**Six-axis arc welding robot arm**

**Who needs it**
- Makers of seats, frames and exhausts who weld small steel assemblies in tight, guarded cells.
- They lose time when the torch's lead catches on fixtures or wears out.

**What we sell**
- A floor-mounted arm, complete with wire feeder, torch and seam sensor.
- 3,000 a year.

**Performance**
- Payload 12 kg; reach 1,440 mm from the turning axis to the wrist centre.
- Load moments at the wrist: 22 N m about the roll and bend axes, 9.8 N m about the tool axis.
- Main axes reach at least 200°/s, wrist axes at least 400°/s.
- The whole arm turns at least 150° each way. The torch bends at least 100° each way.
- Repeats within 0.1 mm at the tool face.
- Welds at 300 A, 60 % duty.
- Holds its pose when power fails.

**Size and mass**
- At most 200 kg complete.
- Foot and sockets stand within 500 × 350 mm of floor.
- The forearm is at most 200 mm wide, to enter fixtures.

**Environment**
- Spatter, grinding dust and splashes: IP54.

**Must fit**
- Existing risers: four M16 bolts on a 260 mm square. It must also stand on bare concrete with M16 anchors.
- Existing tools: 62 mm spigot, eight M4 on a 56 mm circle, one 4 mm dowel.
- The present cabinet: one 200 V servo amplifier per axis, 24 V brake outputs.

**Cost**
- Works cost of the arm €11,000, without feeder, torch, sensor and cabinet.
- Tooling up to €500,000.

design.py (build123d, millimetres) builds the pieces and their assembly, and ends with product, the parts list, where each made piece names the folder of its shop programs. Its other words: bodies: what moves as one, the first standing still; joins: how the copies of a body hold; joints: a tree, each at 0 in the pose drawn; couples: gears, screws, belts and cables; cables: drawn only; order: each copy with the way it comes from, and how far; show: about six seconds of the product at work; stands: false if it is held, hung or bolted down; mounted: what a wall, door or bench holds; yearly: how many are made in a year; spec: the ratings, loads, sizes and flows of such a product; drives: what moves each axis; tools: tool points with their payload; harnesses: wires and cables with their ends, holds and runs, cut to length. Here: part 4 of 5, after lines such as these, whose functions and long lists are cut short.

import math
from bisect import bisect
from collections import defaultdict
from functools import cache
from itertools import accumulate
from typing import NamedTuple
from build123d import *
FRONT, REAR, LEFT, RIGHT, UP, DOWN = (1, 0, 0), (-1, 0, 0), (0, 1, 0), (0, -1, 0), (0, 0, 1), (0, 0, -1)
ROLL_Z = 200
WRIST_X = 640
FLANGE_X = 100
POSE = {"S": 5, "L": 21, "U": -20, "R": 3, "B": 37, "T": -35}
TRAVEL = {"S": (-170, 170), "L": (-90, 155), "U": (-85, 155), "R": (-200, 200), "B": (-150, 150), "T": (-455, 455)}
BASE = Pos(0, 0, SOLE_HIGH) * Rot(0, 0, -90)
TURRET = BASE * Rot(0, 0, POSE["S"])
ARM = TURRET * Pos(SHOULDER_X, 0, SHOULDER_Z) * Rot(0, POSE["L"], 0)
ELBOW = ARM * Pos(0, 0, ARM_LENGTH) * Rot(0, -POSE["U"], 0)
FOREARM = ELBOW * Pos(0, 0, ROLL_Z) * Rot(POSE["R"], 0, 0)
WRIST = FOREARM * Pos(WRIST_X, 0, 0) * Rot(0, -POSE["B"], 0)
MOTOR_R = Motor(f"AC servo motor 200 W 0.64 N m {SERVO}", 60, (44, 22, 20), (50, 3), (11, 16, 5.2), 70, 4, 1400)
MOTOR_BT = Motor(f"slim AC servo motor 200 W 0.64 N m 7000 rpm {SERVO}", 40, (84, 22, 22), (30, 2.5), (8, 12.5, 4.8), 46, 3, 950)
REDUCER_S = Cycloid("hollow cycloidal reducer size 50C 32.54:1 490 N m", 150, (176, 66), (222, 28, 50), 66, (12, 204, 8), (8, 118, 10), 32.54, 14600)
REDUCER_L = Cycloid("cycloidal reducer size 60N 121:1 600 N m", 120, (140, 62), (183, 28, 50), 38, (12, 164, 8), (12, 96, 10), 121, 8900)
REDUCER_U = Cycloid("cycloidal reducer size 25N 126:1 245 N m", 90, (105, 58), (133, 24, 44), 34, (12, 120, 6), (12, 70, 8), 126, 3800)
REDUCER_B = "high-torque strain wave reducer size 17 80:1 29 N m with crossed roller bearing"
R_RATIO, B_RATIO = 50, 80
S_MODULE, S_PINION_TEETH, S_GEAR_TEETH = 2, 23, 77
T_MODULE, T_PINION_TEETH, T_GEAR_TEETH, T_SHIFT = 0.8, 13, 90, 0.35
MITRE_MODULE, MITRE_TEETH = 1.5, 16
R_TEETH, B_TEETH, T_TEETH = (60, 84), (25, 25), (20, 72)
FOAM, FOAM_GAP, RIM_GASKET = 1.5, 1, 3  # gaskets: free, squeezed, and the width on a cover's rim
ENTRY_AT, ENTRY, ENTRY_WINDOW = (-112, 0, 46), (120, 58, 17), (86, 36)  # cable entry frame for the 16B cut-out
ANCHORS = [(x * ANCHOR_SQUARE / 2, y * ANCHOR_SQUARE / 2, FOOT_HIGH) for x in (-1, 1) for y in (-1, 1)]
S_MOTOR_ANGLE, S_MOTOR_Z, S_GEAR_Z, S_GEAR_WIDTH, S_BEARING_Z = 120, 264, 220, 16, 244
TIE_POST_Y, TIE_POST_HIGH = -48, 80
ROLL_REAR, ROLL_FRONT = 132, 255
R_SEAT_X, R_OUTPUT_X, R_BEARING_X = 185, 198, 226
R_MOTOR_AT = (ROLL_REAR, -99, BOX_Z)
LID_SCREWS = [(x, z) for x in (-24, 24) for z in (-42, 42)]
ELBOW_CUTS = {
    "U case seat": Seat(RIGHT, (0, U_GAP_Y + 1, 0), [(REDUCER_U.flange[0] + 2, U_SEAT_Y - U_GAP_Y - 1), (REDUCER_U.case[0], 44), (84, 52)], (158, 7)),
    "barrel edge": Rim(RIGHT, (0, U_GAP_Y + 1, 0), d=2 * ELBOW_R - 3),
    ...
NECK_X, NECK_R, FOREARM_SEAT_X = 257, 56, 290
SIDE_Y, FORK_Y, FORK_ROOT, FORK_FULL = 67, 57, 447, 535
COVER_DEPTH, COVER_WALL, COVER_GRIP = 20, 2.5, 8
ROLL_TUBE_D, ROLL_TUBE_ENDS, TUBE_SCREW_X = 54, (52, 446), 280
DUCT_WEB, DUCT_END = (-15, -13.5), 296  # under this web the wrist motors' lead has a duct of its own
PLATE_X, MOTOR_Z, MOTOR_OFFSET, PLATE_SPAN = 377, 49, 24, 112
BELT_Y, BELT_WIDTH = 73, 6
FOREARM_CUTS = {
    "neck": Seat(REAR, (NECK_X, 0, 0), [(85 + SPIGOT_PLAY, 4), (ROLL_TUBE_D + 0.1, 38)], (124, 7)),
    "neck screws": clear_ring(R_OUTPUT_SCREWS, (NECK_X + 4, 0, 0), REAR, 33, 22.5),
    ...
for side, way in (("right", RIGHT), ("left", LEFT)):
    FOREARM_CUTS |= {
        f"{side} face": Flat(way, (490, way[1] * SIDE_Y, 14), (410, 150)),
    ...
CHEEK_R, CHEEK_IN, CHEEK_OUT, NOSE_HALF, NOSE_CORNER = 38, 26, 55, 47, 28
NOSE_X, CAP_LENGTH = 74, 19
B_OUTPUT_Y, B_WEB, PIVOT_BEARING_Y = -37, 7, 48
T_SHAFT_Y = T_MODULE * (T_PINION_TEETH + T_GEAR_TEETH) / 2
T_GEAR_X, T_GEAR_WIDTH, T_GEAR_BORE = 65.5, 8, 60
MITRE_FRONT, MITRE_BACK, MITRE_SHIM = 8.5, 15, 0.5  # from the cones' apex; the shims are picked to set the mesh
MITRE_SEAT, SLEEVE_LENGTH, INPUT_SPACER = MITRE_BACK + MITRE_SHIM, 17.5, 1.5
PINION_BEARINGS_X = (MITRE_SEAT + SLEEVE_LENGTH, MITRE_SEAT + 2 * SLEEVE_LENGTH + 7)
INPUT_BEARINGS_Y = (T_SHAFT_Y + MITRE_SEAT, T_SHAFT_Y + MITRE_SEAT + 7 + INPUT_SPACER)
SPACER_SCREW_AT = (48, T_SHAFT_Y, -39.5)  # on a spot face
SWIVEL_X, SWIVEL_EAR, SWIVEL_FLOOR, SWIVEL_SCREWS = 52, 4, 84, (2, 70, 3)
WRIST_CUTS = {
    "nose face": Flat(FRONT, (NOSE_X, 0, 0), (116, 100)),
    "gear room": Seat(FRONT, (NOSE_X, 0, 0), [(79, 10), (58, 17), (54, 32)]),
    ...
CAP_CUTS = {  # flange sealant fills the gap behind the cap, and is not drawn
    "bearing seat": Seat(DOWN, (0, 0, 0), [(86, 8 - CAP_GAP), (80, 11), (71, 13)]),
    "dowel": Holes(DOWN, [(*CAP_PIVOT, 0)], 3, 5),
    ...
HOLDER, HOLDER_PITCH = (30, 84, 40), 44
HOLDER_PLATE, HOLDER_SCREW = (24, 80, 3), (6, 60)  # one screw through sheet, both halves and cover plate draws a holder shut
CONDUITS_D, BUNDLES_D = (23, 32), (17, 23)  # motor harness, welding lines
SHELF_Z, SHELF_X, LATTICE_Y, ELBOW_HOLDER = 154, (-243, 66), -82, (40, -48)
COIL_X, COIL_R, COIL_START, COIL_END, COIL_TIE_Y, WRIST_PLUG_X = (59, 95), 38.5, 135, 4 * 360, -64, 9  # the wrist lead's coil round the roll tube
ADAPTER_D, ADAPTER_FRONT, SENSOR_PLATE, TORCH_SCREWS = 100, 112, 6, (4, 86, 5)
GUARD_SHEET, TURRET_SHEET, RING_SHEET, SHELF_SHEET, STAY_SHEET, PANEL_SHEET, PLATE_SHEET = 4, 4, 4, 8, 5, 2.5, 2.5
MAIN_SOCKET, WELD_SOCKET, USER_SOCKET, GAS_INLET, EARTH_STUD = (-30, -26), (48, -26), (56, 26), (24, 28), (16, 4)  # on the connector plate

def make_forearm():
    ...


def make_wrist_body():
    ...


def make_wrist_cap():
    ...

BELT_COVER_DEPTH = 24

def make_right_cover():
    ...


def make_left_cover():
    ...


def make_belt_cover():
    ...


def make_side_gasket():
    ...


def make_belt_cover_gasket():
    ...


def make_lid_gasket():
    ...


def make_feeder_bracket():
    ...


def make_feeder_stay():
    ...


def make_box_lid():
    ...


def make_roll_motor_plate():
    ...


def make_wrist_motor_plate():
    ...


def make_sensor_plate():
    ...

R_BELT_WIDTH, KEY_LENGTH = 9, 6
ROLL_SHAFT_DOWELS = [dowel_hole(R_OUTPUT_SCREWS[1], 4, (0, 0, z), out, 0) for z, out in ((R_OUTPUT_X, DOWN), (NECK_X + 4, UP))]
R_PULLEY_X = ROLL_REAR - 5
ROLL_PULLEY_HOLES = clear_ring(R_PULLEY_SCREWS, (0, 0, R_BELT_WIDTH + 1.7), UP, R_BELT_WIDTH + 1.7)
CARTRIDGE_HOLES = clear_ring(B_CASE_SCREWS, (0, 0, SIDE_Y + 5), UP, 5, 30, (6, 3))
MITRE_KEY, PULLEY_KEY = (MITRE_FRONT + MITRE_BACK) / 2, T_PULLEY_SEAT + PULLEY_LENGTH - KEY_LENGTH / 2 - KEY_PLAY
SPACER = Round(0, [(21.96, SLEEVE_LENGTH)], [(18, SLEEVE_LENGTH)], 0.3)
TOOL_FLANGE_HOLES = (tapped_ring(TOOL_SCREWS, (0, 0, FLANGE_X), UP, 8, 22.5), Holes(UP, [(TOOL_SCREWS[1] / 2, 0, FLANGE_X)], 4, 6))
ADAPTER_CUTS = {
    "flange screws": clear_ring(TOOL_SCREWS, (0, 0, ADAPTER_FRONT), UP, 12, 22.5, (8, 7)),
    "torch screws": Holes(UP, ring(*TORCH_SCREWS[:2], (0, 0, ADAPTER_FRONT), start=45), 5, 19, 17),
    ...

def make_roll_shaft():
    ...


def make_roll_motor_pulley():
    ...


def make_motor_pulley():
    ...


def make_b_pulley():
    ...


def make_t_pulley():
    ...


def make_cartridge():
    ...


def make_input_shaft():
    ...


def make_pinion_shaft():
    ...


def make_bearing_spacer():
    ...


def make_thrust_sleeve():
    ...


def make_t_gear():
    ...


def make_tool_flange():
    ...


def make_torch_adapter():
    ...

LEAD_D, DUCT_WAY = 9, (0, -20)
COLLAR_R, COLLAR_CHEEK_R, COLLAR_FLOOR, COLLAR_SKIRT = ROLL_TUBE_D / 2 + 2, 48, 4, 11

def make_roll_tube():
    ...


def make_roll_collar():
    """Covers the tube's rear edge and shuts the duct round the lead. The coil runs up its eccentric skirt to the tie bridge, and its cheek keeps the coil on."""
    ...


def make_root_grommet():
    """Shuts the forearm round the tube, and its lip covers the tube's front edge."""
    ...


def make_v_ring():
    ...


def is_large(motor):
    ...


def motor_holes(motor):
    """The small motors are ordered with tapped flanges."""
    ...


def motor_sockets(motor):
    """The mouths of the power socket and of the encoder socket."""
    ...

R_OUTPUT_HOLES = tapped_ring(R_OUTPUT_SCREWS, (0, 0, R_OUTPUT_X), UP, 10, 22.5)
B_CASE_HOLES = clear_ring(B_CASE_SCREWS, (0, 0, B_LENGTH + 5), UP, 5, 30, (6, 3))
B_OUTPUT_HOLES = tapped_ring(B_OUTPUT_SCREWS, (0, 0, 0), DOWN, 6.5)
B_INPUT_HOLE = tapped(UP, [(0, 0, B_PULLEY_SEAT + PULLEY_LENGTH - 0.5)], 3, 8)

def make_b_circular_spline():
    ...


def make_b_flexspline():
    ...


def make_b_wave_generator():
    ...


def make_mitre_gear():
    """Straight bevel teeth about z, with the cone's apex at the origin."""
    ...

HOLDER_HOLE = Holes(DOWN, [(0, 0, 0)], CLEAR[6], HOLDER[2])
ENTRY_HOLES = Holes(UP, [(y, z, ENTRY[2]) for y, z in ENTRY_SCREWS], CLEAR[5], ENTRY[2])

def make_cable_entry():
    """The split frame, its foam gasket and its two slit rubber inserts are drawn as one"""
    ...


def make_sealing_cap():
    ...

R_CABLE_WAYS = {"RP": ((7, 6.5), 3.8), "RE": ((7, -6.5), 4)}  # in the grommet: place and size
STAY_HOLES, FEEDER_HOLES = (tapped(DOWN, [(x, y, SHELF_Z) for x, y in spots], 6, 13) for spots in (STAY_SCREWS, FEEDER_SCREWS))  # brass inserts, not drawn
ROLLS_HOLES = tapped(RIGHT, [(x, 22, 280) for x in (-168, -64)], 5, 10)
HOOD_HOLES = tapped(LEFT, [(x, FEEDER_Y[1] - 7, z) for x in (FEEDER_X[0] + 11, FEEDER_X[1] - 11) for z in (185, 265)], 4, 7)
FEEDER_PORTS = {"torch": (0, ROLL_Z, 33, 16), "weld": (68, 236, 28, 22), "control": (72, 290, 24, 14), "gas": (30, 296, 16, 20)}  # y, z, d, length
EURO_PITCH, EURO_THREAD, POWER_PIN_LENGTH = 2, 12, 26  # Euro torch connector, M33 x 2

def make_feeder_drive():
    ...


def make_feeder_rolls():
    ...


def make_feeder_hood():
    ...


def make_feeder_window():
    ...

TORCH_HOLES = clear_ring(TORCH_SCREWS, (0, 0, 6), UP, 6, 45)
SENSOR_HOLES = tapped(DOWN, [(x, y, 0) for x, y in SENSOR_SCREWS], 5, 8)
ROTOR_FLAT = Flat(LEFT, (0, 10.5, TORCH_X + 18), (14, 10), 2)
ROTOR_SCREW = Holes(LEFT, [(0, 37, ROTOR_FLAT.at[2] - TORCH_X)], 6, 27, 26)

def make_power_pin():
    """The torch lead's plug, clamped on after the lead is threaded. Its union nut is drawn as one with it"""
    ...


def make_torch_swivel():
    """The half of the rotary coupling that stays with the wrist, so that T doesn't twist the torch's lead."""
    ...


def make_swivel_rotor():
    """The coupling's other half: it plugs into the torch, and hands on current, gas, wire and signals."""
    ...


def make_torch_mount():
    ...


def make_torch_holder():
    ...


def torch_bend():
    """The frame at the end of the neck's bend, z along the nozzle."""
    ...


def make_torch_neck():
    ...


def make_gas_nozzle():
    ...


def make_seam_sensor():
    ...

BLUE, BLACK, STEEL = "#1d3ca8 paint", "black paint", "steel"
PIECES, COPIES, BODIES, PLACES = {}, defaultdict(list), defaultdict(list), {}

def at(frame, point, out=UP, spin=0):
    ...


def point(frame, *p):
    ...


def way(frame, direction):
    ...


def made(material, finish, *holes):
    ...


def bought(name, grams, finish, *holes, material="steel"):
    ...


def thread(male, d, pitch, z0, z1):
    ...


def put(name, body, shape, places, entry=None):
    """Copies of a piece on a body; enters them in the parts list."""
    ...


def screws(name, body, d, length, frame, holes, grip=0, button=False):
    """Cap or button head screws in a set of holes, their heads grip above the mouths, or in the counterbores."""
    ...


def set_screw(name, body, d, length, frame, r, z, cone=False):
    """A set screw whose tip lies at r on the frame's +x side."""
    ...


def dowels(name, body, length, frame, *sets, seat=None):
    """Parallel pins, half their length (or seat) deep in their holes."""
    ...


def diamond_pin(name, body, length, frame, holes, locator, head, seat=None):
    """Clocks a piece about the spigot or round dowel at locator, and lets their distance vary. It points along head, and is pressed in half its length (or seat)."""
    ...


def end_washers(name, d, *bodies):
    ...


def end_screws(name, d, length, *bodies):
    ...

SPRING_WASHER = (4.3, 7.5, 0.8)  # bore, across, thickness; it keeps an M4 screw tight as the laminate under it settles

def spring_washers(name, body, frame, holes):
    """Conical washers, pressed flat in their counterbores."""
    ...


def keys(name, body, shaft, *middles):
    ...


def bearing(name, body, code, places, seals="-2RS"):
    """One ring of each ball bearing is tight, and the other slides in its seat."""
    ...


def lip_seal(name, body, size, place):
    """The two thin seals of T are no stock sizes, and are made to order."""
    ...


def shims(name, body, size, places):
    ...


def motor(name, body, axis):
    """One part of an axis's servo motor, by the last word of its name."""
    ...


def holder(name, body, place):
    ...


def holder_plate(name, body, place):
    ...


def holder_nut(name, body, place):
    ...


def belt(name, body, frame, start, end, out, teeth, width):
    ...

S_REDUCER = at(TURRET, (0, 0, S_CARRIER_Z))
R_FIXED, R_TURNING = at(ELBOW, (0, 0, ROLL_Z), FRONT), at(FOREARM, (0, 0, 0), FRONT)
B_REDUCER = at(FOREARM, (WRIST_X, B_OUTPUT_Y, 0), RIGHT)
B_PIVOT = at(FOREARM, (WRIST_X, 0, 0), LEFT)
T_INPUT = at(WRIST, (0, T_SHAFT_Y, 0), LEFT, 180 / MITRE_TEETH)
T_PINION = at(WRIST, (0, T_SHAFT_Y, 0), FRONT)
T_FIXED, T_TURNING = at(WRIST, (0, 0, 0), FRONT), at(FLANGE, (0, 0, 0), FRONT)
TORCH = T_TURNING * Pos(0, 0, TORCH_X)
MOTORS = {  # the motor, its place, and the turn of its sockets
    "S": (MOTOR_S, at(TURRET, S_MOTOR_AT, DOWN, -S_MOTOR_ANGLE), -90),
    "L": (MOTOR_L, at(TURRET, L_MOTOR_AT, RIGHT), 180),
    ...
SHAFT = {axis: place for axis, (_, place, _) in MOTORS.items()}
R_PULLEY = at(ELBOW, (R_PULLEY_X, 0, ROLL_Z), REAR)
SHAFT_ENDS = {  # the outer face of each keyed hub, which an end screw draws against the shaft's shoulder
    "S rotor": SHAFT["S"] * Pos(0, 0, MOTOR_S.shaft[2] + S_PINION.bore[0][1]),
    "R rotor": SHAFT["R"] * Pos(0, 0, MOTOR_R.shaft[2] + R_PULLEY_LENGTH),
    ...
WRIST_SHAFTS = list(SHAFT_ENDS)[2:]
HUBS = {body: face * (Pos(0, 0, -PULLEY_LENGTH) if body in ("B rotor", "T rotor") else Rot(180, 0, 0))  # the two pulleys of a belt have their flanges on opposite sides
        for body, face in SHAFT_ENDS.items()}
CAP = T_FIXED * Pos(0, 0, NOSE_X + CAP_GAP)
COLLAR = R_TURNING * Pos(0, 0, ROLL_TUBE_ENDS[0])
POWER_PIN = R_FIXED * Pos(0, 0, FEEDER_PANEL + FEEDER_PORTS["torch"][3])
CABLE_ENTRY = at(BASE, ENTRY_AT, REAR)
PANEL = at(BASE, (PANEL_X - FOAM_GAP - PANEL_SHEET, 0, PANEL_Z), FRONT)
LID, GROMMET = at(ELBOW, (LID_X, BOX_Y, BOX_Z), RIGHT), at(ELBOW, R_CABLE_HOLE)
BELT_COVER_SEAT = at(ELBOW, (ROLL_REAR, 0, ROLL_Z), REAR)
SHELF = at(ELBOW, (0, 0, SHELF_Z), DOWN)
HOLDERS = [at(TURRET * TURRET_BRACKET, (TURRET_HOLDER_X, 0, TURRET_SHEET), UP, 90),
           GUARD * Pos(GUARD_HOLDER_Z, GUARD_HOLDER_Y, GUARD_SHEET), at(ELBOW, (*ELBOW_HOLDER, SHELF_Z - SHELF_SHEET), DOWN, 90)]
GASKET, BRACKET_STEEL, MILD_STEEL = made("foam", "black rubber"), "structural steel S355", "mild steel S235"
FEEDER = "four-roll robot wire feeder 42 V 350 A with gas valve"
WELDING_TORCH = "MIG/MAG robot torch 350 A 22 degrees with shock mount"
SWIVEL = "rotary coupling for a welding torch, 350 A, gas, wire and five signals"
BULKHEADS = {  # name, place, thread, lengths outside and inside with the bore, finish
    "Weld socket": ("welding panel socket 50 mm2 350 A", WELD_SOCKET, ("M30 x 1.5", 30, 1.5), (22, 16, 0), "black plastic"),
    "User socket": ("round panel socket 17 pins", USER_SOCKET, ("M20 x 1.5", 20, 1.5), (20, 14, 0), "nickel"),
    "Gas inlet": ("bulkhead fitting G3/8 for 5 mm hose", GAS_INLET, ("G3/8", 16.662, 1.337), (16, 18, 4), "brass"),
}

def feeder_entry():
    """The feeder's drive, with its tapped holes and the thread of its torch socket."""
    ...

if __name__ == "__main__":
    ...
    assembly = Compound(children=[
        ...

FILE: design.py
        *screws("Roll pulley screw", "R input", 3, 16, R_PULLEY, ROLL_PULLEY_HOLES),  # Roll pulley screw
        *motor("R motor stator", "elbow", "R"),  # R motor stator
        *motor("R motor brake", "elbow", "R"),  # R motor brake
        *motor("R motor encoder", "elbow", "R"),  # R motor encoder
        *motor("R motor rotor", "R rotor", "R"),  # R motor rotor
        *put("Roll motor plate", "elbow", make_roll_motor_plate(), SHAFT["R"], made("steel DC01", "zinc steel")),  # Roll motor plate
        *screws("R motor screw", "elbow", 4, 8, SHAFT["R"], motor_holes(MOTOR_R), PLATE_SHEET, button=True),  # R motor screw
        *screws("R plate screw", "elbow", 4, 10, ELBOW, ELBOW_CUTS["plate screws"], PLATE_SHEET, button=True),  # R plate screw
        *put("Roll motor pulley", "R rotor", make_roll_motor_pulley(), HUBS["R rotor"], made("aluminium 6061-T6", "aluminium")),  # Roll motor pulley
        *end_washers("R end washer", 4, "R rotor"),  # R end washer
        *end_screws("R end screw", 4, 10, "R rotor"),  # R end screw
        *belt("R belt", "elbow", ELBOW, (R_PULLEY_X - 1.2, *R_MOTOR_AT[1:]), (R_PULLEY_X - 1.2, 0, ROLL_Z), REAR, R_TEETH, R_BELT_WIDTH),  # R belt
        *put("Belt cover", "elbow", make_belt_cover(), BELT_COVER_SEAT, made("aluminium A380", BLUE)),  # Belt cover
        *put("Belt cover gasket", "elbow", make_belt_cover_gasket(), BELT_COVER_SEAT * Pos(0, 0, -FOAM_GAP), GASKET),  # Belt cover gasket
        *put("V-ring", "forearm", make_v_ring(), BELT_COVER_SEAT * Pos(0, 0, BELT_COVER_DEPTH),
             bought("V-ring seal V-55A", 8, "black rubber", material="rubber NBR")),  # V-ring
        *screws("Belt cover screw", "elbow", 4, 16, ELBOW, ELBOW_CUTS["cover screws"], COVER_GRIP),  # Belt cover screw
        *put("Box lid", "elbow", make_box_lid(), LID * Pos(0, 0, FOAM_GAP), made("steel DC01", BLUE)),  # Box lid
        *put("Lid gasket", "elbow", make_lid_gasket(), LID, GASKET),  # Lid gasket
        *shims("Lid washer", "elbow", (4, 8, FOAM_GAP), [LID * Pos(*p) for p in LID_SCREWS]),  # Lid washer
        *screws("Lid screw", "elbow", 4, 10, ELBOW, ELBOW_CUTS["lid screws"], FOAM_GAP + PLATE_SHEET),  # Lid screw
        *bearing("R bearing outer", "elbow", "6817", R_FIXED * Pos(0, 0, R_BEARING_X)),  # R bearing outer
        *bearing("R bearing inner", "forearm", "6817", R_FIXED * Pos(0, 0, R_BEARING_X)),  # R bearing inner
        *lip_seal("R seal", "elbow", (85, 110, 12), at(ELBOW, (ROLL_FRONT - 1, 0, ROLL_Z), REAR)),  # R seal
        *put("Roll shaft", "forearm", make_roll_shaft(), R_TURNING, made("steel C45", STEEL)),  # Roll shaft
        *diamond_pin("Roll dowel", "forearm", 10, R_TURNING, ROLL_SHAFT_DOWELS[0], (0, 0, R_OUTPUT_X), DOWN),  # Roll dowel
        *diamond_pin("Roll dowel", "forearm", 10, R_TURNING, ROLL_SHAFT_DOWELS[1], (0, 0, NECK_X + 4), UP),  # Roll dowel
        *put("Forearm", "forearm", make_forearm(), FOREARM, made("aluminium A356", BLUE)),  # Forearm
        *screws("Forearm screw", "forearm", 5, 100, R_TURNING, R_OUTPUT_HOLES, FOREARM_SEAT_X - R_OUTPUT_X),  # Forearm screw
        *put("Roll tube", "forearm", make_roll_tube(), FOREARM, made("aluminium 6063-T6", "black anodised aluminium")),  # Roll tube
        *set_screw("Roll tube screw", "forearm", 5, 25, R_TURNING * Rot(0, 0, 90), ROLL_TUBE_D / 2 - 1, TUBE_SCREW_X, cone=True),  # Roll tube screw
        *put("Roll collar", "forearm", make_roll_collar(), COLLAR, made("rubber NBR", "black rubber")),  # Roll collar
        *put("Root grommet", "forearm", make_root_grommet(), R_TURNING * Pos(0, 0, ROLL_TUBE_ENDS[1]), made("rubber NBR", "black rubber")),  # Root grommet
        *motor("B motor stator", "forearm", "B"),  # B motor stator
        *motor("B motor brake", "forearm", "B"),  # B motor brake
        *motor("B motor encoder", "forearm", "B"),  # B motor encoder
        *motor("B motor rotor", "B rotor", "B"),  # B motor rotor
        *motor("T motor stator", "forearm", "T"),  # T motor stator
        *motor("T motor brake", "forearm", "T"),  # T motor brake
        *motor("T motor encoder", "forearm", "T"),  # T motor encoder
        *motor("T motor rotor", "T rotor", "T"),  # T motor rotor
        *put("Wrist motor plate", "forearm", make_wrist_motor_plate(), [at(FOREARM, (PLATE_X, -SIDE_Y, MOTOR_Z), RIGHT), at(FOREARM, (PLATE_X, SIDE_Y, MOTOR_Z), LEFT, 180)],
             made("steel DC01", "zinc steel")),  # Wrist motor plate
        *screws("B motor screw", "forearm", 3, 8, SHAFT["B"], motor_holes(MOTOR_BT), PLATE_SHEET, button=True),  # B motor screw
        *screws("T motor screw", "forearm", 3, 8, SHAFT["T"], motor_holes(MOTOR_BT), PLATE_SHEET, button=True),  # T motor screw
        *screws("B plate screw", "forearm", 4, 10, FOREARM, FOREARM_CUTS["right plate screws"], PLATE_SHEET, button=True),  # B plate screw
        *screws("T plate screw", "forearm", 4, 10, FOREARM, FOREARM_CUTS["left plate screws"], PLATE_SHEET, button=True),  # T plate screw
        *put("B pulley", "B rotor", make_b_pulley(), HUBS["B rotor"], made("aluminium 6061-T6", "aluminium")),  # B pulley
        *put("B pulley", "B input", make_b_pulley(), HUBS["B input"]),  # B pulley
        *put("Motor pulley", "T rotor", make_motor_pulley(), HUBS["T rotor"], made("aluminium 6061-T6", "aluminium")),  # Motor pulley
        *put("T pulley", "T input", make_t_pulley(), HUBS["T input"], made("aluminium 7075-T6", "aluminium")),  # T pulley
        *end_washers("End washer", 3, *WRIST_SHAFTS),  # End washer
        *end_screws("End screw", 3, 8, *WRIST_SHAFTS),  # End screw
        *belt("B belt", "forearm", FOREARM, (PLATE_X - MOTOR_OFFSET, -BELT_Y, MOTOR_Z), (WRIST_X, -BELT_Y, 0), RIGHT, B_TEETH, BELT_WIDTH),  # B belt
        *belt("T belt", "forearm", FOREARM, (PLATE_X + MOTOR_OFFSET, BELT_Y, MOTOR_Z), (WRIST_X, BELT_Y, 0), LEFT, T_TEETH, BELT_WIDTH),  # T belt
        *put("Right cover", "forearm", make_right_cover(), at(FOREARM, (0, -SIDE_Y, 0), RIGHT), made("aluminium A380", BLUE)),  # Right cover
        *put("Left cover", "forearm", make_left_cover(), at(FOREARM, (0, SIDE_Y, 0), LEFT), made("aluminium A380", BLUE)),  # Left cover
        *put("Side gasket", "forearm", make_side_gasket(), [at(FOREARM, (0, y, 0), RIGHT) for y in (FOAM_GAP - SIDE_Y, SIDE_Y - FOAM_GAP + FOAM)], GASKET),  # Side gasket
        *screws("Right cover screw", "forearm", 4, 16, FOREARM, FOREARM_CUTS["right cover screws"], COVER_GRIP),  # Right cover screw
        *screws("Left cover screw", "forearm", 4, 16, FOREARM, FOREARM_CUTS["left cover screws"], COVER_GRIP),  # Left cover screw
        *put("B circular spline", "forearm", make_b_circular_spline(), B_REDUCER, bought(REDUCER_B, 420, "blackened steel")),  # B circular spline
        *put("B flexspline", "wrist", make_b_flexspline(), at(WRIST, (0, B_OUTPUT_Y, 0), RIGHT), bought(REDUCER_B, 150, STEEL, B_OUTPUT_HOLES)),  # B flexspline
        *put("B wave generator", "B input", make_b_wave_generator(), B_REDUCER, bought(REDUCER_B, 80, STEEL, B_INPUT_HOLE)),  # B wave generator
        *screws("B case screw", "forearm", 3, 10, B_REDUCER, B_CASE_HOLES),  # B case screw
        *put("Wrist body", "wrist", make_wrist_body(), WRIST, made("aluminium A356", BLUE)),  # Wrist body
        *screws("B output screw", "wrist", 4, 12, at(WRIST, (0, B_OUTPUT_Y, 0), RIGHT), B_OUTPUT_HOLES, B_WEB),  # B output screw
        *dowels("Wrist dowel", "wrist", 8, WRIST, WRIST_CUTS["output dowel"], WRIST_CUTS["cap dowel"]),  # Wrist dowel
        *screws("T inlet plug", "wrist", 8, 10, WRIST, WRIST_CUTS["grease inlet"], button=True),  # T inlet plug
        *screws("T outlet plug", "wrist", 5, 6, WRIST, WRIST_CUTS["grease outlet"], button=True),  # T outlet plug
        *put("Sealing cap", "wrist", make_sealing_cap(), at(WRIST, (0, CHEEK_IN, 0), LEFT),
             bought("sealing cap 42 x 4", 8, "black rubber", material="rubber NBR")),  # Sealing cap
        *put("Cartridge", "forearm", make_cartridge(), B_PIVOT, made("steel C45", "blackened steel")),  # Cartridge
        *screws("Cartridge screw", "forearm", 3, 10, B_PIVOT, CARTRIDGE_HOLES),  # Cartridge screw
        *bearing("Pivot bearing inner", "forearm", "6808", B_PIVOT * Pos(0, 0, PIVOT_BEARING_Y)),  # Pivot bearing inner
        *bearing("Pivot bearing outer", "wrist", "6808", B_PIVOT * Pos(0, 0, PIVOT_BEARING_Y)),  # Pivot bearing outer
        *bearing("Input bearing outer", "forearm", "608", [B_PIVOT * Pos(0, 0, y) for y in INPUT_BEARINGS_Y]),  # Input bearing outer
        *bearing("Input bearing inner", "T input", "608", [B_PIVOT * Pos(0, 0, y) for y in INPUT_BEARINGS_Y]),  # Input bearing inner
        *put("Input shaft", "T input", make_input_shaft(), T_INPUT, made("alloy steel 42CrMo4", STEEL)),  # Input shaft
        *put("Mitre gear", "T input", make_mitre_gear(), T_INPUT, bought(f"hardened and lapped mitre gear module {MITRE_MODULE}, {MITRE_TEETH} teeth, bore 8 with keyway", 14, STEEL)),  # Mitre gear
        *put("Mitre gear", "T pinion", make_mitre_gear(), T_PINION),  # Mitre gear
        *keys("Key", "T input", T_INPUT, MITRE_KEY, PULLEY_KEY),  # Key
        *keys("Key", "T pinion", T_PINION, MITRE_KEY),  # Key
        *shims("Mitre shim", "T input", (8, 12, MITRE_SHIM), T_INPUT * Pos(0, 0, MITRE_BACK)),  # Mitre shim
        *shims("Mitre shim", "T pinion", (8, 12, MITRE_SHIM), T_PINION * Pos(0, 0, MITRE_BACK)),  # Mitre shim
        *shims("Input spacer", "T input", (8, 12, INPUT_SPACER), T_INPUT * Pos(0, 0, MITRE_SEAT + 7)),  # Input spacer
        *put("Thrust sleeve", "T pinion", make_thrust_sleeve(), [T_PINION * Pos(0, 0, x - SLEEVE_LENGTH) for x in PINION_BEARINGS_X], made("free-cutting steel 11SMnPb30", STEEL)),  # Thrust sleeve
        *put("Pinion shaft", "T pinion", make_pinion_shaft(), T_PINION, made("case-hardening steel 16MnCr5", STEEL)),  # Pinion shaft
        *bearing("Pinion bearing outer", "wrist", "608", [T_PINION * Pos(0, 0, x) for x in PINION_BEARINGS_X], seals=""),  # Pinion bearing outer
        *bearing("Pinion bearing inner", "T pinion", "608", [T_PINION * Pos(0, 0, x) for x in PINION_BEARINGS_X], seals=""),  # Pinion bearing inner
        *put("Bearing spacer", "wrist", make_bearing_spacer(), T_PINION * Pos(0, 0, PINION_BEARINGS_X[0] + 7), made("free-cutting steel 11SMnPb30", STEEL)),  # Bearing spacer
        *set_screw("Spacer screw", "wrist", 4, 6, at(WRIST, (0, T_SHAFT_Y, 0), FRONT, -90), SPACER.outside[0][0] / 2, SPACER_SCREW_AT[0]),  # Spacer screw
        *put("Tool flange", "flange", make_tool_flange(), T_TURNING, made("steel C45", "blackened steel")),  # Tool flange
        *put("T gear", "flange", make_t_gear(), T_FIXED * Pos(0, 0, T_GEAR_X), made("case-hardening steel 16MnCr5", STEEL)),  # T gear
        *shims("T shim", "flange", (T_GEAR_BORE, 75, 0.5), T_FIXED * Pos(0, 0, T_GEAR_X + T_GEAR_WIDTH)),  # T shim
        *bearing("T bearing inner", "flange", "RA7008", T_FIXED * Pos(0, 0, NOSE_X)),  # T bearing inner
        *bearing("T bearing outer", "wrist", "RA7008", T_FIXED * Pos(0, 0, NOSE_X)),  # T bearing outer
        *lip_seal("T rear seal", "wrist", (53, 58, 4), T_FIXED * Pos(0, 0, NOSE_X - 17)),  # T rear seal
        *lip_seal("T front seal", "wrist", (65, 75, 6), at(CAP, (0, 0, CAP_LENGTH - 1), DOWN)),  # T front seal
        *put("Wrist cap", "wrist", make_wrist_cap(), CAP, made("aluminium 6061-T6", BLUE)),  # Wrist cap
        *screws("Cap screw", "wrist", 4, 20, CAP, CAP_CUTS["screws"]),  # Cap screw
        *dowels("Dowel", "flange", 12, T_TURNING, TOOL_FLANGE_HOLES[1], seat=5),  # Dowel
        *put("Torch adapter", "flange", make_torch_adapter(), T_TURNING, made("G10 laminate", "black plastic")),  # Torch adapter
        *spring_washers("Adapter washer", "flange", T_TURNING, ADAPTER_CUTS["flange screws"]),  # Adapter washer
        *screws("Adapter screw", "flange", 4, 12, T_TURNING, ADAPTER_CUTS["flange screws"], SPRING_WASHER[2]),  # Adapter screw
        *diamond_pin("Torch dowel", "flange", 20, T_TURNING, ADAPTER_CUTS["torch dowel"], (0, 0, ADAPTER_FRONT), UP, seat=8),  # Torch dowel
        *put("Sensor plate", "flange", make_sensor_plate(), T_TURNING * Pos(0, 0, ADAPTER_FRONT), made("aluminium 5052-H32", "aluminium")),  # Sensor plate
        *put("Torch swivel", "wrist", make_torch_swivel(), T_FIXED, bought(SWIVEL, 140, "black plastic", material="PA6-GF30")),  # Torch swivel
        *put("Swivel rotor", "flange", make_swivel_rotor(), T_TURNING, bought(SWIVEL, 200, "brass", material="brass")),  # Swivel rotor
        *set_screw("Rotor screw", "flange", 6, 25, T_TURNING * Rot(0, 0, 90), *ROTOR_FLAT.at[1:]),  # Rotor screw
        *screws("Swivel screw", "wrist", 3, 10, WRIST, WRIST_CUTS["swivel screws"], SWIVEL_EAR),  # Swivel screw
        *put("Torch mount", "flange", make_torch_mount(), TORCH, bought(WELDING_TORCH, 800, "dark grey paint", ROTOR_SCREW, material="aluminium")),  # Torch mount
        *put("Torch holder", "flange", make_torch_holder(), TORCH, bought(WELDING_TORCH, 250, "black plastic", material="PA6-GF30")),  # Torch holder
        *put("Torch neck", "flange", make_torch_neck(), TORCH, bought(WELDING_TORCH, 330, "chrome", material="copper")),  # Torch neck
        *put("Gas nozzle", "flange", make_gas_nozzle(), TORCH * torch_bend(), bought(WELDING_TORCH, 110, "copper", material="copper")),  # Gas nozzle
        *screws("Torch screw", "flange", 5, 25, TORCH, TORCH_HOLES),  # Torch screw
        *put("Seam sensor", "flange", make_seam_sensor(), TORCH, bought("laser seam sensor 24 V 5 W", 550, BLACK, SENSOR_HOLES, material="aluminium")),  # Seam sensor
        *screws("Sensor screw", "flange", 5, 12, TORCH, SENSOR_HOLES, SENSOR_PLATE),  # Sensor screw
        *put("Feeder bracket", "elbow", make_feeder_bracket(), SHELF, made(BRACKET_STEEL, BLACK)),  # Feeder bracket
        *screws("Feeder bracket screw", "elbow", 8, 25, ELBOW, ELBOW_CUTS["bracket screws"], SHELF_SHEET),  # Feeder bracket screw
        *put("Feeder drive", "elbow", make_feeder_drive(), ELBOW, feeder_entry()),  # Feeder drive
        *put("Power pin", "elbow", make_power_pin(), POWER_PIN,
             bought("Euro torch plug 350 A with five signal pins", 160, "grey plastic", material="brass") | thread(False, FEEDER_PORTS["torch"][2], EURO_PITCH, -EURO_THREAD, 0)),  # Power pin
        *put("Feeder rolls", "elbow", make_feeder_rolls(), ELBOW, bought(FEEDER, 900, STEEL)),  # Feeder rolls
        *put("Feeder hood", "elbow", make_feeder_hood(), ELBOW, bought(FEEDER, 320, "#c8323a plastic", material="PC")),  # Feeder hood
        *put("Feeder window", "elbow", make_feeder_window(), ELBOW, bought(FEEDER, 80, "clear", material="PC")),  # Feeder window
        *screws("Rolls screw", "elbow", 5, 20, ELBOW, ROLLS_HOLES, 12),  # Rolls screw
        *screws("Hood screw", "elbow", 4, 12, ELBOW, HOOD_HOLES, 7),  # Hood screw
        *screws("Feeder screw", "elbow", 6, 20, ELBOW, FEEDER_HOLES, SHELF_SHEET),  # Feeder screw
        *put("Feeder stay", "elbow", make_feeder_stay(), SHELF * Pos(0, 0, SHELF_SHEET), made(MILD_STEEL, BLACK)),  # Feeder stay
        *screws("Stay screw", "elbow", 6, 25, ELBOW, STAY_HOLES, SHELF_SHEET + STAY_SHEET),  # Stay screw
        *put("Cable entry", "base", make_cable_entry(), CABLE_ENTRY,
             bought("split cable entry frame size 16B, IP54, with strain relief inserts for {} and {}".format(*BUNDLES_D), 110, "black plastic", material="PA6")),  # Cable entry
        *screws("Entry screw", "base", 5, 25, CABLE_ENTRY, ENTRY_HOLES),  # Entry screw
        *holder("Cable holder", "turret", HOLDERS[0]),  # Cable holder
        *holder("Cable holder", "lower arm", HOLDERS[1]),  # Cable holder
        *holder("Cable holder", "elbow", HOLDERS[2]),  # Cable holder
        *screws("Holder screw", "turret", *HOLDER_SCREW, HOLDERS[0], HOLDER_HOLE, TURRET_SHEET),  # Holder screw
        *screws("Holder screw", "lower arm", *HOLDER_SCREW, HOLDERS[1], HOLDER_HOLE, GUARD_SHEET),  # Holder screw
        *screws("Holder screw", "elbow", *HOLDER_SCREW, HOLDERS[2], HOLDER_HOLE, SHELF_SHEET),  # Holder screw
        *holder_plate("Holder plate", "turret", HOLDERS[0]),  # Holder plate
        *holder_plate("Holder plate", "lower arm", HOLDERS[1]),  # Holder plate
        *holder_plate("Holder plate", "elbow", HOLDERS[2]),  # Holder plate
        *holder_nut("Holder nut", "turret", HOLDERS[0]),  # Holder nut
        *holder_nut("Holder nut", "lower arm", HOLDERS[1]),  # Holder nut
        *holder_nut("Holder nut", "elbow", HOLDERS[2]),  # Holder nut
    ])


# ================================================================ joints and drives
def hinge(name, on, moves, frame, axis=UP):
    joint = {"name": name, "type": "hinge", "on": on, "moves": moves, "at": point(frame, 0, 0, 0), "axis": way(frame, axis)}
    return joint | ({"range": [limit - POSE[name] for limit in TRAVEL[name]]} if name in TRAVEL else {})


def couple(follows, drive, first, second, **how):
    return {"follows": follows, "drive": drive, "between": [first, second], **how}


JOINTS = [
    hinge("S", "base", "turret", S_REDUCER), hinge("L", "turret", "lower arm", ARM, LEFT), hinge("U", "lower arm", "elbow", ELBOW, RIGHT),
    hinge("R", "elbow", "forearm", R_FIXED * Pos(0, 0, R_OUTPUT_X)), hinge("B", "forearm", "wrist", WRIST, RIGHT), hinge("T", "wrist", "flange", T_FIXED * Pos(0, 0, FLANGE_X)),
    hinge("S input", "turret", "S input", at(TURRET, (0, 0, S_BEARING_Z))), hinge("R input", "elbow", "R input", R_PULLEY), hinge("B input", "forearm", "B input", B_REDUCER),
    hinge("T pinion", "wrist", "T pinion", T_PINION), hinge("T input", "wrist", "T input", T_INPUT),
    *(hinge(f"{axis} rotor", on, f"{axis} rotor", SHAFT[axis]) for axis, on in zip("SLURBT", ("turret", "turret", "elbow", "elbow", "forearm", "forearm"))),
]
COUPLES = [
    couple("S input", "S", "S centre gear-1", "S carrier-1", ratio=REDUCER_S.ratio, unit=True),
    couple("S rotor", "S input", "S pinion-1", "S centre gear-1", ratio=S_GEAR_TEETH / S_PINION_TEETH),
    couple("L rotor", "L", "L input gear-1", "L carrier-1", ratio=-REDUCER_L.ratio, unit=True),
    couple("U rotor", "U", "U input gear-1", "U carrier-1", ratio=-REDUCER_U.ratio, unit=True),
    couple("R input", "R", "R wave generator-1", "R flexspline-1", ratio=R_RATIO, unit=True),
    couple("R rotor", "R input", "Roll motor pulley-1", "Roll pulley-1", belt="R belt-1"),
    couple("B input", "B", "B wave generator-1", "B flexspline-1", ratio=-B_RATIO, unit=True),
    couple("B rotor", "B input", "B pulley-1", "B pulley-2", belt="B belt-1"),
    couple("T pinion", "T", "Pinion shaft-1", "T gear-1", ratio=-T_GEAR_TEETH / T_PINION_TEETH),
    couple("T input", "T pinion", "Mitre gear-1", "Mitre gear-2", ratio=-1),
    couple("T rotor", "T input", "Motor pulley-1", "T pulley-1", belt="T belt-1"),
]
# Rated and peak N m at the joint: motor x ratio x efficiency (0.8 cycloidal, 0.7 strain wave, 0.98 gears, 0.95 belt), capped by what the gearing bears; degrees a second.
RATINGS = {"S": (275, 820, 260), "L": (600, 1500, 230), "U": (245, 612, 260), "R": (29.5, 89, 470), "B": (29, 56, 470), "T": (10.7, 22, 700)}
DRIVES = [{"joint": axis, "by": [f"{axis} motor stator-1", f"{axis} motor rotor-1"], "rated": rated, "peak": peak, "speed": speed, "brake": True} | ({"with": "B"} if axis == "T" else {})
          for axis, (rated, peak, speed) in RATINGS.items()]
PRESSED = [
    ("S bearing inner-1", "S centre gear-1"), ("S seal-1", "Turret-1"),
    ("R bearing inner-1", "Roll shaft-1"), ("R seal-1", "Elbow housing-1"), ("Root grommet-1", "Forearm-1"),
    ("Pivot bearing outer-1", "Wrist body-1"), ("Sealing cap-1", "Wrist body-1"),
    *((f"{shaft} bearing inner-{k}", f"{shaft} shaft-1") for shaft in ("Input", "Pinion") for k in (1, 2)),
    ("T gear-1", "Tool flange-1"), ("T rear seal-1", "Wrist body-1"), ("T front seal-1", "Wrist cap-1"), ("V-ring-1", "Roll tube-1"),
    ("Foot dowel-1", "Sole bar-1"), ("Foot diamond pin-1", "Sole bar-1"), *((f"{axis} dowel-1", f"{axis} carrier-1") for axis in "SLU"),
    ("Roll dowel-1", "Roll shaft-1"), ("Roll dowel-2", "Roll shaft-1"), ("Wrist dowel-1", "Wrist body-1"), ("Wrist dowel-2", "Wrist body-1"),
    ("Dowel-1", "Tool flange-1"), ("Torch dowel-1", "Torch adapter-1"),
    ("Cable grommet-1", "Elbow housing-1"), ("Earth stud-1", "Connector plate-1"),
    ("Stop dog-1", "Turret-1"), ("Stop pin-1", "Turret-1"), ("Stop pin-2", "Elbow housing-1"),
    *((f"Core plug-{k}", "Lower arm-1" if k < 3 else "Elbow housing-1") for k in (1, 2, 3, 4)), *((f"Standoff-{k}", "Connector plate-1") for k in (1, 2, 3, 4)),
]
GLUED = [
    ("Roll tube-1", "Forearm-1"), ("Roll collar-1", "Roll tube-1"), *((f"Stop sleeve-{k}", f"Stop pin-{k}") for k in (1, 2)), *((f"Dog pad-{k}", "Stop dog-1") for k in (1, 2)),
    ("Panel gasket-1", "Base-1"), ("Lid gasket-1", "Elbow housing-1"), ("Belt cover gasket-1", "Elbow housing-1"), ("Side gasket-1", "Forearm-1"), ("Side gasket-2", "Forearm-1"),
    ("Feeder window-1", "Feeder hood-1"),
]


# ================================================================ order of assembly
def first(*names):
    """A step's copies; a piece's name stands for all its copies."""
    return {"put": [copy for name in names for copy in COPIES.get(name, [name])]}


def fit(frame, direction, travel, *names):
    return first(*names) | {"from": way(frame, direction), "travel": travel}


def drive_in(name, room=6):
    """Screws, along their own axes."""
    copy = first(name)["put"][0]
    return fit(PLACES[copy], UP, int(PIECES[copy.rpartition("-")[0]]["bought"].rpartition("x")[2]) + room, name)


def push_in(name, travel=30):
    """Pins, sleeves, washers and nuts, along their own axes."""
    return fit(PLACES[first(name)["put"][0]], UP, travel, name)


def stretch_on(name):
    return first(name) | {"in_place": "wound"}


def group(name, *steps):
    return {"group": name, "steps": list(steps)}


def servo(axis):
    return first(*(f"{axis} motor {part}" for part in ("stator", "rotor", "brake", "encoder")))


def rings(name, k=1):
    return f"{name} inner-{k}", f"{name} outer-{k}"


def keyed_hub(body, wheel, washer, screw):
    return [fit(SHAFT_ENDS[body], UP, 50, wheel), push_in(washer, 10), drive_in(screw)]


def wrist_hub(body, wheel):
    k = WRIST_SHAFTS.index(body) + 1
    return keyed_hub(body, wheel, f"End washer-{k}", f"End screw-{k}")


def belt_drive(axis, plate, hub):
    """A small motor gets its plate and pulley on the bench, and goes in tail first."""
    return [group(f"{axis} motor", servo(axis), fit(SHAFT[axis], UP, 30, plate), drive_in(f"{axis} motor screw"), *hub),
            fit(SHAFT[axis], UP, 150, f"@{axis} motor"), drive_in(f"{axis} plate screw")]


def close_holder(k):
    return [drive_in(f"Holder screw-{k}"), push_in(f"Holder plate-{k}"), push_in(f"Holder nut-{k}")]


def led_in(names, frame, *moves):
    """What comes round a corner; the moves lead from its place outward."""
    return first(*names) | {"path": [way(frame, move) for move in moves]}

def assembly_order():
    return [
        group("S reducer", first("S case", "S carrier", "S centre gear"), stretch_on("S case ring"), fit(TURRET, UP, 20, *rings("S bearing")), fit(TURRET, DOWN, 20, "S dowel")),
        group("stop dog", first("Stop dog"), push_in("Dog pad-1"), push_in("Dog pad-2")),
        group("turret", first("Turret"), fit(TURRET, DOWN, 110, "S seal"), fit(TURRET, DOWN, 50, "@stop dog"), fit(TURRET, DOWN, 130, "@S reducer"), drive_in("S case screw")),
        group("base", first("Base"), drive_in("Drain plug"), push_in("Earth washer"), drive_in("Earth bolt"), push_in("S carrier ring", 60),
              fit(BASE, UP, 80, "@turret"), drive_in("S carrier screw"),
              fit(BASE, DOWN, 120, "Tube ring"), fit(BASE, DOWN, 290, "Cable tube"), drive_in("Tube screw"), fit(BASE, DOWN, 20, "Floor cover"), drive_in("Floor cover screw")),
        first("Sole bar"), push_in("Foot dowel"), push_in("Foot diamond pin"), fit(BASE, UP, 30, "@base"),
        *(led_in([copy], BASE, (0, 0, 52), (0, y, 0)) for copy, (_, y, _) in zip(COPIES["Anchor bolt"], ANCHORS)),
        group("S motor", servo("S"), stretch_on("S motor ring"), *keyed_hub("S rotor", "S pinion", "Pinion washer", "Pinion screw")),
        fit(TURRET, UP, 200, "@S motor"), drive_in("S motor screw"), drive_in("S grease plug"), fit(TURRET, UP, 20, "Tie post"),
        group("turret bracket", first("Turret bracket"), fit(HOLDERS[0], UP, 30, "Cable holder-1"), *close_holder(1)),
        fit(TURRET, UP, 300, "@turret bracket"), drive_in("Turret bracket screw"),
        group("L reducer", first("L case", "L carrier"), stretch_on("L case ring"), fit(ARM, RIGHT, 20, "L dowel")),
        fit(TURRET, RIGHT, 100, "@L reducer"), drive_in("L case screw"), push_in("Stop pin-1", 50), push_in("Stop sleeve-1"),
        group("lower arm", first("Lower arm"), fit(ARM, LEFT, 30, "Core plug-1", "Core plug-2"), push_in("Hub ring")),
        fit(ARM, RIGHT, 60, "@lower arm"), push_in("L pressure ring", 60), drive_in("L carrier screw"),
        group("L motor", servo("L"), stretch_on("L motor ring"), fit(TURRET, RIGHT, 50, "L input gear"), drive_in("L gear screw")),
        fit(TURRET, LEFT, 100, "@L motor"), drive_in("L motor screw"), drive_in("L grease plug"),
        group("U reducer", first("U case", "U carrier"), stretch_on("U case ring"), fit(ARM, RIGHT, 20, "U dowel")),
        group("roll shaft", first("Roll shaft"), fit(ELBOW, FRONT, 50, *rings("R bearing")), push_in("Roll dowel-1"), push_in("Roll dowel-2")),
        group("elbow", first("Elbow housing"), fit(ELBOW, LEFT, 40, "Core plug-3", "Core plug-4"),
              fit(ELBOW, RIGHT, 90, "@U reducer"), drive_in("U case screw"), push_in("Stop pin-2", 50), push_in("Stop sleeve-2"), drive_in("U grease plug"),
              fit(ELBOW, REAR, 90, "R circular spline", "R flexspline", "R wave generator"), drive_in("R case screw"),
              fit(ELBOW, FRONT, 80, "@roll shaft"), fit(ELBOW, FRONT, 40, "R seal"), fit(ELBOW, REAR, 30, "Roll pulley"), drive_in("Roll pulley screw")),
        fit(ELBOW, LEFT, 60, "@elbow"), push_in("U pressure ring", 60), drive_in("U carrier screw"), drive_in("Hub grease plug"),
        group("U motor", servo("U"), stretch_on("U motor ring"), fit(ELBOW, RIGHT, 50, "U input gear"), drive_in("U gear screw")),
        fit(ELBOW, LEFT, 100, "@U motor"), drive_in("U motor screw"),
        fit(FOREARM, FRONT, 40, "Forearm"), drive_in("Forearm screw"),
        group("roll tube", first("Roll tube"), fit(FOREARM, FRONT, 20, "Root grommet")), fit(FOREARM, FRONT, 640, "@roll tube"), drive_in("Roll tube screw"),
        *belt_drive("R", "Roll motor plate", keyed_hub("R rotor", "Roll motor pulley", "R end washer", "R end screw")), stretch_on("R belt"),
        push_in("Belt cover gasket", 90), push_in("Belt cover", 90), drive_in("Belt cover screw", 24), push_in("V-ring", 65),
        # Both dowels are pressed into the bare wrist body; an anvil backs the web through the pivot bore.
        group("wrist body", first("Wrist body"), push_in("Wrist dowel-1"), push_in("Wrist dowel-2")),
        fit(WRIST, FRONT, 120, "@wrist body"), fit(FOREARM, RIGHT, 50, "B circular spline", "B flexspline", "B wave generator"), drive_in("B case screw"), drive_in("B output screw"),
        group("pinion shaft", first("Pinion shaft"), fit(WRIST, REAR, 70, *rings("Pinion bearing", 2)), fit(WRIST, REAR, 60, "Thrust sleeve-2"), fit(WRIST, REAR, 60, "Bearing spacer"),
              fit(WRIST, REAR, 40, *rings("Pinion bearing", 1)), fit(WRIST, REAR, 30, "Thrust sleeve-1"), fit(WRIST, REAR, 20, "Mitre shim-2"), push_in("Key-3")),
        fit(WRIST, FRONT, 90, "@pinion shaft"), drive_in("Spacer screw", 32),
        *(led_in([copy], WRIST, (-8, 0, 0), (0, 50, 0)) for copy in ("Mitre gear-2", "End washer-5")), drive_in("End screw-5", 50), drive_in("T inlet plug"),
        fit(WRIST, LEFT, 30, *rings("Pivot bearing")),
        group("input shaft", first("Input shaft"), push_in("Key-1"), fit(WRIST, LEFT, 40, "Mitre gear-1"), fit(WRIST, LEFT, 30, "Mitre shim-1"),
              fit(WRIST, LEFT, 30, *rings("Input bearing", 1)), fit(WRIST, LEFT, 30, "Input spacer")),
        group("cartridge", first("Cartridge"), fit(WRIST, RIGHT, 45, "@input shaft"), fit(WRIST, LEFT, 25, *rings("Input bearing", 2)), push_in("Key-2")),
        fit(WRIST, LEFT, 40, "@cartridge"), drive_in("Cartridge screw"), led_in(["Sealing cap"], WRIST, (0, -10, 0), (0, 0, -90)),
        group("flange", first("Tool flange"), fit(WRIST, REAR, 30, *rings("T bearing")), fit(WRIST, REAR, 30, "T shim"), fit(WRIST, REAR, 30, "T gear")),
        group("wrist cap", first("Wrist cap"), fit(WRIST, FRONT, 20, "T front seal"), fit(WRIST, REAR, 40, "@flange")),
        fit(WRIST, FRONT, 30, "T rear seal"), fit(WRIST, FRONT, 40, "@wrist cap"), drive_in("Cap screw"), drive_in("T outlet plug"),
        led_in(["Torch swivel", "Swivel rotor"], WRIST, (-112, 0, 0), (0, 0, -130)), drive_in("Swivel screw"),
        *belt_drive("B", "Wrist motor plate-1", wrist_hub("B rotor", "B pulley-1")), *belt_drive("T", "Wrist motor plate-2", wrist_hub("T rotor", "Motor pulley")),
        *wrist_hub("B input", "B pulley-2"), stretch_on("B belt"), *wrist_hub("T input", "T pulley"), stretch_on("T belt"),
        fit(ARM, RIGHT, 30, "Cable guard"), drive_in("Guard screw"),
        fit(ARM, REAR, 60, "Cable holder-2"), *close_holder(2),
        group("wire feeder", first("Feeder drive"), fit(ELBOW, RIGHT, 120, "Feeder rolls"), drive_in("Rolls screw"),
              fit(ELBOW, UP, 180, "Feeder hood"), drive_in("Hood screw"), fit(ELBOW, RIGHT, 130, "Feeder window")),
        group("feeder", first("Feeder bracket"), fit(ELBOW, DOWN, 150, "Cable holder-3"), *close_holder(3),
              fit(ELBOW, UP, 30, "@wire feeder"), drive_in("Feeder screw"), fit(ELBOW, DOWN, 30, "Feeder stay"), drive_in("Stay screw")),
        led_in(["@feeder"], ELBOW, (0, 4, 0), (-60, 0, 60), (0, 0, 260)), push_in("Power pin", 14), drive_in("Feeder bracket screw"),
        led_in(["Roll collar"], ELBOW, (-10, 0, 0), (0, 0, 110)),
        fit(ELBOW, DOWN, 20, "Cable grommet"), led_in(["Cable entry"], BASE, (-40, 0, 0), (0, 0, 20), (-110, 0, 0)), drive_in("Entry screw"),
        group("connector plate", first("Connector plate"), fit(PANEL, DOWN, 15, "Standoff", "Earth stud"), push_in("Earth nut"),
              fit(PANEL, DOWN, 30, "Main socket"), drive_in("Socket screw"), push_in("Socket nut"),
              *(step for name in BULKHEADS for step in (fit(PANEL, DOWN, 30, name), fit(PANEL, UP, 30, f"{name} nut"))),
              fit(PANEL, UP, 30, "Battery board"), drive_in("Board screw"), fit(PANEL, UP, 30, "Battery"), drive_in("Battery screw")),
        fit(BASE, REAR, 20, "Panel gasket"), fit(BASE, REAR, 20, "Panel washer"), fit(BASE, REAR, 45, "@connector plate"), drive_in("Panel screw"),
        push_in("Lid gasket"), push_in("Lid washer"), push_in("Box lid"), drive_in("Lid screw"),
        fit(FOREARM, RIGHT, 30, "Side gasket-1"), fit(FOREARM, RIGHT, 30, "Right cover"), drive_in("Right cover screw"),
        fit(FOREARM, LEFT, 30, "Side gasket-2"), fit(FOREARM, LEFT, 30, "Left cover"), drive_in("Left cover screw"),
        fit(TORCH, UP, 20, "Dowel"), group("adapter", first("Torch adapter"), push_in("Torch dowel")), fit(TORCH, UP, 60, "@adapter"), push_in("Adapter washer"), drive_in("Adapter screw"),
        group("sensor", first("Sensor plate"), fit(TORCH, UP, 20, "Seam sensor"), drive_in("Sensor screw")), fit(TORCH, UP, 50, "@sensor"),
        fit(TORCH, UP, 110, "Torch mount", "Torch holder", "Torch neck", "Gas nozzle"), drive_in("Torch screw"), drive_in("Rotor screw"),
    ]


# ================================================================ wiring
# The arm's rails come from the cabinet, which holds their fuses, through the main socket. Its two-channel stop circuit cuts the amplifiers
# and the brake supply, and the brakes close by spring. Each motor and the connector plate have an earth wire; the base has a bolt for the site's earth.
#   200 V three-phase, one amplifier a motor: S and U 6 A, L 11 A, R, B and T 1.6 A, three times that at peak; Arm and Wrist harnesses.
#   24 V, one brake output a motor: 0.8 A on S, L and U, 0.3 A on R, B and T; Arm and Wrist harnesses.
#   5 V 0.15 A and an RS-485 pair to each encoder, in a screened cable of its own, whose screen goes on to the cabinet's earth; Arm and Wrist harnesses.
#   3.6 V backup, 25 uA an encoder, from the battery through the battery board, and on as that cable's third pair; Battery lead and Arm harness.
#   42 V 4 A feed motor, 24 V gas valve, shock switch and seam sensor from the welding source through the user socket; Weld and Torch harnesses.
#   Welding current, 300 A at 60 % duty or 350 A at 35 %, from the weld socket to feeder and torch; it returns through the work.
# Shielding gas goes from the inlet by hose to the feeder's valve, and on through the torch's lead and swivel to the nozzle.
MOTOR_AMPS = {"S": 6, "L": 11, "U": 6, "R": 1.6, "B": 1.6, "T": 1.6}
SOCKET_ORDER, POWER_PINS, EARTH_PIN = "LSURBT", 25, 68  # L and S take the 16 A pins; brakes, encoders and screens follow the power pins
MOTOR_WIRE = {"S": "AWG16", "L": "AWG14", "U": "AWG16", "R": "AWG22", "B": "AWG22", "T": "AWG22"}
ENCODER_CORES = [("5V", "red", 0.15), ("0V", "black", 0.15), ("DATA+", "blue", 0.02), ("DATA-", "white", 0.02), ("SCREEN", "green", 0), ("VBAT", "orange", 0.001), ("GND", "grey", 0.001)]
WRIST_PINS = {"B": range(1, 14), "T": range(14, 27)}  # in the 250 V plug pair on the feeder's shelf: motor and brake, then encoder
THIN, THICK = "conduit 17", "conduit 24"
TORCH_SIGNALS = [("+24V", "brown", 0.3), ("SEAM+", "white", 0.02), ("0V", "blue", 0.3), ("SEAM-", "black", 0.02), ("SHOCK", "grey", 0.02)]
WELD_ROPES = [("WELD", "10 mm2 silicone black", round(300 * math.sqrt(0.6) / 6, 1))] * 6  # thin ropes bear the twist that one thick cable wouldn't


def end(copy, by, frame, spot, out, **more):
    return {"on": copy, "by": by, "at": point(frame, *spot), "out": way(frame, out), **more}


def clamps(side):
    """One bore of the cable entry and of each twin clamp, from the base outward."""
    entry = {"by": "Cable entry-1", "at": point(CABLE_ENTRY, side * HOLDER_PITCH / 2, 0, ENTRY[2] / 2), "along": way(BASE, FRONT), "after": "Cable entry-1"}
    return {"h1": entry} | {f"h{k + 1}": {"by": f"Cable holder-{k}", "at": point(place, 0, side * HOLDER_PITCH / 2, HOLDER[2] / 2), "along": way(place, FRONT)} for k, place in enumerate(HOLDERS, 1)}


def tie(copy, frame, spot, along):
    return {"tie": copy, "at": point(frame, *spot), "along": way(frame, along), "after": copy}


def led(frame, *spots):
    return [point(frame, *spot) for spot in spots]


def run(cover, *via):
    return {"via": list(via), "cover": cover}


def straight(cores):
    """Cores that run from each pin to the pin of the same number."""
    return [[net, str(n), str(n), *rest] for n, (net, *rest) in enumerate(cores, 1)]


def motor_plugs(axes):
    ends = {}
    for axis in axes:
        spec, place, spin = MOTORS[axis]
        frame, large, (power, signal) = place * Rot(0, 0, spin), is_large(spec), motor_sockets(spec)
        more = {"row": way(frame, LEFT), "keyed": "by axis label and length", "after": "Feeder bracket screw-1", "fitted_in_place": True}
        ends[f"{axis}P"] = end(f"{axis} motor {'stator' if large else 'encoder'}-1", "M17 6" if large else "Micro-Fit 2x3", frame, power, FRONT, **more)
        ends[f"{axis}E"] = end(f"{axis} motor encoder-1", "M12 8" if large else "JST GH 7", frame, signal, FRONT, **more)
    return ends


def motor_wires(axis, start, pins, finish, to=range(1, 7)):
    """Three phases, earth and the brake's pair."""
    leads = [(phase, f"{MOTOR_WIRE[axis]} PTFE 600 V {colour}", MOTOR_AMPS[axis]) for phase, colour in zip("UVW", ("red", "white", "blue"))]
    leads += [("PE", f"{MOTOR_WIRE[axis]} PTFE 600 V green-yellow", 0), *((net, "AWG24 PTFE black", 0.8 if is_large(MOTORS[axis][0]) else 0.3) for net in ("BRAKE+", "BRAKE-"))]
    return [[f"{axis}_{net}", f"{start}.{a}", f"{finish}.{b}", size, amps] for (net, size, amps), a, b in zip(leads, pins, to)]


def encoder_cable(axis, start, pins, finish, to=range(1, 8)):
    return {"kind": "3x2x0.14 screened robot cable", "d": 4, "from": start, "to": finish,
            "cores": [[f"{axis}_{net}", str(a), str(b), colour, amps] for (net, colour, amps), a, b in zip(ENCODER_CORES, pins, to)]}


def wrist_plug(out, mate):
    """Two ties through the shelf hold the plug pair; they are not drawn"""
    return {"by": "M23 26", "body": "elbow", "at": point(ELBOW, WRIST_PLUG_X, -8, SHELF_Z + 14.5), "out": way(ELBOW, out), "mates": mate,
            "after": "Feeder bracket screw-1", "fitted_in_place": True}


def arm_harness():
    ends = motor_plugs("SLUR") | {
        "X": end("Main socket-1", f"heavy-duty {EARTH_PIN}", PANEL, (*MAIN_SOCKET, 12), UP, drawn="Main socket-1", amps=16, fitted_in_place=True),
        "bat": {"board": "Battery board-1", "ref": "J3"},
        "pe": end("Earth stud-1", "ring M4", PANEL, (*EARTH_STUD, PANEL_SHEET), FRONT, row=way(PANEL, UP)),
        "jackets": {"by": "strip", "at": point(BASE, -192, -48, 100), "along": way(BASE, FRONT)},
        "wrist": wrist_plug(LEFT, "Wrist.arm")}
    wires, cables = [["PE", f"X.{EARTH_PIN}", "pe.1", "AWG14 PTFE 600 V green-yellow", 0]], []
    for k, axis in enumerate(MOTORS):
        rank, cores = SOCKET_ORDER.index(axis), range(7 * k + 1, 7 * k + 8)
        pins = [4 * rank + n for n in range(1, 5)] + [POWER_PINS + 7 * rank + n for n in range(1, 8)]
        power, signal = (("wrist", WRIST_PINS[axis]), ("wrist", WRIST_PINS[axis][6:])) if axis in WRIST_PINS else ([f"{axis}P"], [f"{axis}E"])
        wires += motor_wires(axis, "X", pins, *power)
        wires += [[f"{axis}_{net}", f"X.{pin}", f"jackets.{n}", f"AWG26 PTFE {colour}", amps] for (net, colour, amps), pin, n in zip(ENCODER_CORES, pins[6:], cores)]
        wires += [[f"{net}>{axis}_{net}", f"bat.{2 * k + pin}", f"jackets.{n}", f"AWG26 PTFE {colour}", amps] for (net, colour, amps), pin, n in zip(ENCODER_CORES[5:], (1, 2), cores[5:])]
        cables.append(encoder_cable(axis, "jackets", cores, *signal))
    holds = clamps(-1) | {"post": tie("Tie post-1", TURRET, (0, TIE_POST_Y + 16.5, 335), UP)}
    holds |= {f"{plug} grommet": {"by": "Cable grommet-1", "at": point(GROMMET, *spot, 1.5), "along": way(GROMMET, UP), "after": "Cable grommet-1"} for plug, (spot, _) in R_CABLE_WAYS.items()}
    runs = [
        ["X", 135, *led(PANEL, (-20, -12, 42), (20, 2, 38), (42, 4, 16)), "pe"],
        ["X", 110, "jackets"], ["bat", 90, "jackets"], ["jackets", 115, "h1"],
        run("sleeve", "h1", 376, *led(BASE, (-45, -20, 52), (0, -13, 110), (0, -13, 270)), "post"),
        run("sleeve", "post", 290, *led(TURRET, (-30, -32, 382), (-120, -35, 375), (-175, -15, 330)), "SP"),
        ["post", 285, *led(TURRET, (-30, -30, 395), (-120, -20, 400), (-165, 0, 386)), "SE"],
        run("sleeve", "post", 265, *led(TURRET, (-15, -5, 410), (-25, 90, 448)), "LP"),
        ["post", 355, *led(TURRET, (-18, -5, 425), (-25, 130, 470)), "LE"],
        run("sleeve", "post", 425, *led(TURRET, (-20, -36, 372), (-75, -60, 370), (-150, -95, 330), (-180, -130, 298), (-145, -185, 292)), "h2"),
        run(THIN, "h2", 640, *led(TURRET, (60, -215, 290), (140, -220, 330), (185, -225, 430), (205, -235, 540), (255, -250, 680)), "h3"),
        run(THIN, "h3", 585, *led(ARM, (29, -256, 480), (28, -258, 590), (72, -208, 685)), "h4"),
        run("sleeve", "h4", 370, *led(ELBOW, (48, 0, 118), (30, 40, 102), (-40, 75, 72), (-140, 68, 50)), "UP"),
        ["h4", 375, *led(ELBOW, (48, 0, 116), (30, 40, 92), (-30, 110, 72), (-120, 122, 45)), "UE"],
        run("sleeve", "h4", 268, *led(ELBOW, (80, -10, 124), (104, -60, 116), (160, -93, 95), (208, -93, 115)), "RP grommet"), ["RP grommet", 14, "RP"],
        ["h4", 288, *led(ELBOW, (82, -8, 118), (106, -62, 112), (160, -105, 92), (208, -105, 112)), "RE grommet", 18, "RE"],
        run("sleeve", "h4", 248, *led(ELBOW, (72, 0, 130), (84, 42, 138), (52, 92, 156)), "wrist"),
    ]
    return {"name": "Arm", "after": "Feeder bracket screw-1", "ends": ends, "holds": holds, "runs": runs, "wires": wires, "cables": cables}


def coil_point(angle):
    """The coil begins on the collar's bridge, and ends under the tube."""
    (x0, x1), turn = COIL_X, math.radians(angle)
    return x0 + (x1 - x0) * (angle - COIL_START) / (COIL_END - COIL_START), -COIL_R * math.sin(turn), -COIL_R * math.cos(turn)


def wrist_harness():
    """R doesn't twist this lead: it only opens and closes the coil. From there on the lead lies still in the roll tube's duct."""
    start, tie_x = math.radians(COIL_START), DUCT_END + 12
    holds = {"shelf": tie("Feeder bracket-1", ELBOW, (COIL_X[1], COIL_TIE_Y, SHELF_Z + 5), LEFT) | {"after": "Roll collar-1"},
             "bridge": tie("Roll collar-1", FOREARM, coil_point(COIL_START), (-0.25, math.cos(start), -math.sin(start))),
             "collar": {"by": "Roll collar-1", "at": point(COLLAR, *DUCT_WAY, -COLLAR_FLOOR / 2), "along": way(FOREARM, FRONT), "after": "Roll collar-1"},
             "duct": tie("Roll tube-1", FOREARM, (tie_x, *DUCT_WAY), FRONT)}
    runs = [run("sleeve", "arm", 135, *led(ELBOW, (55, -108, 165)), "shelf"),
            run("sleeve", "shelf", 935, *led(FOREARM, *(coil_point(angle) for angle in range(COIL_END, COIL_START + 30, -30))), "bridge"),
            run("sleeve", "bridge", 103, *led(FOREARM, (44, -38, 0), (28, -22, -20)), "collar", tie_x - ROLL_TUBE_ENDS[0] + COLLAR_FLOOR / 2, "duct")]
    for axis, side, length in (("B", 1, 105), ("T", -1, 145)):
        x = PLATE_X - side * MOTOR_OFFSET
        points = led(FOREARM, (x - 8, side * 30, -16), (x, side * 46, 2))
        runs += [run("sleeve", "duct", length - 5, *points, f"{axis}P"), ["duct", length, *points, f"{axis}E"]]
    return {"name": "Wrist", "after": "Roll tube-1", "ends": motor_plugs("BT") | {"arm": wrist_plug(RIGHT, "Arm.wrist")}, "holds": holds, "runs": runs,
            "wires": [wire for axis, pins in WRIST_PINS.items() for wire in motor_wires(axis, "arm", pins, f"{axis}P")],
            "cables": [encoder_cable(axis, "arm", pins[6:], f"{axis}E") for axis, pins in WRIST_PINS.items()]}
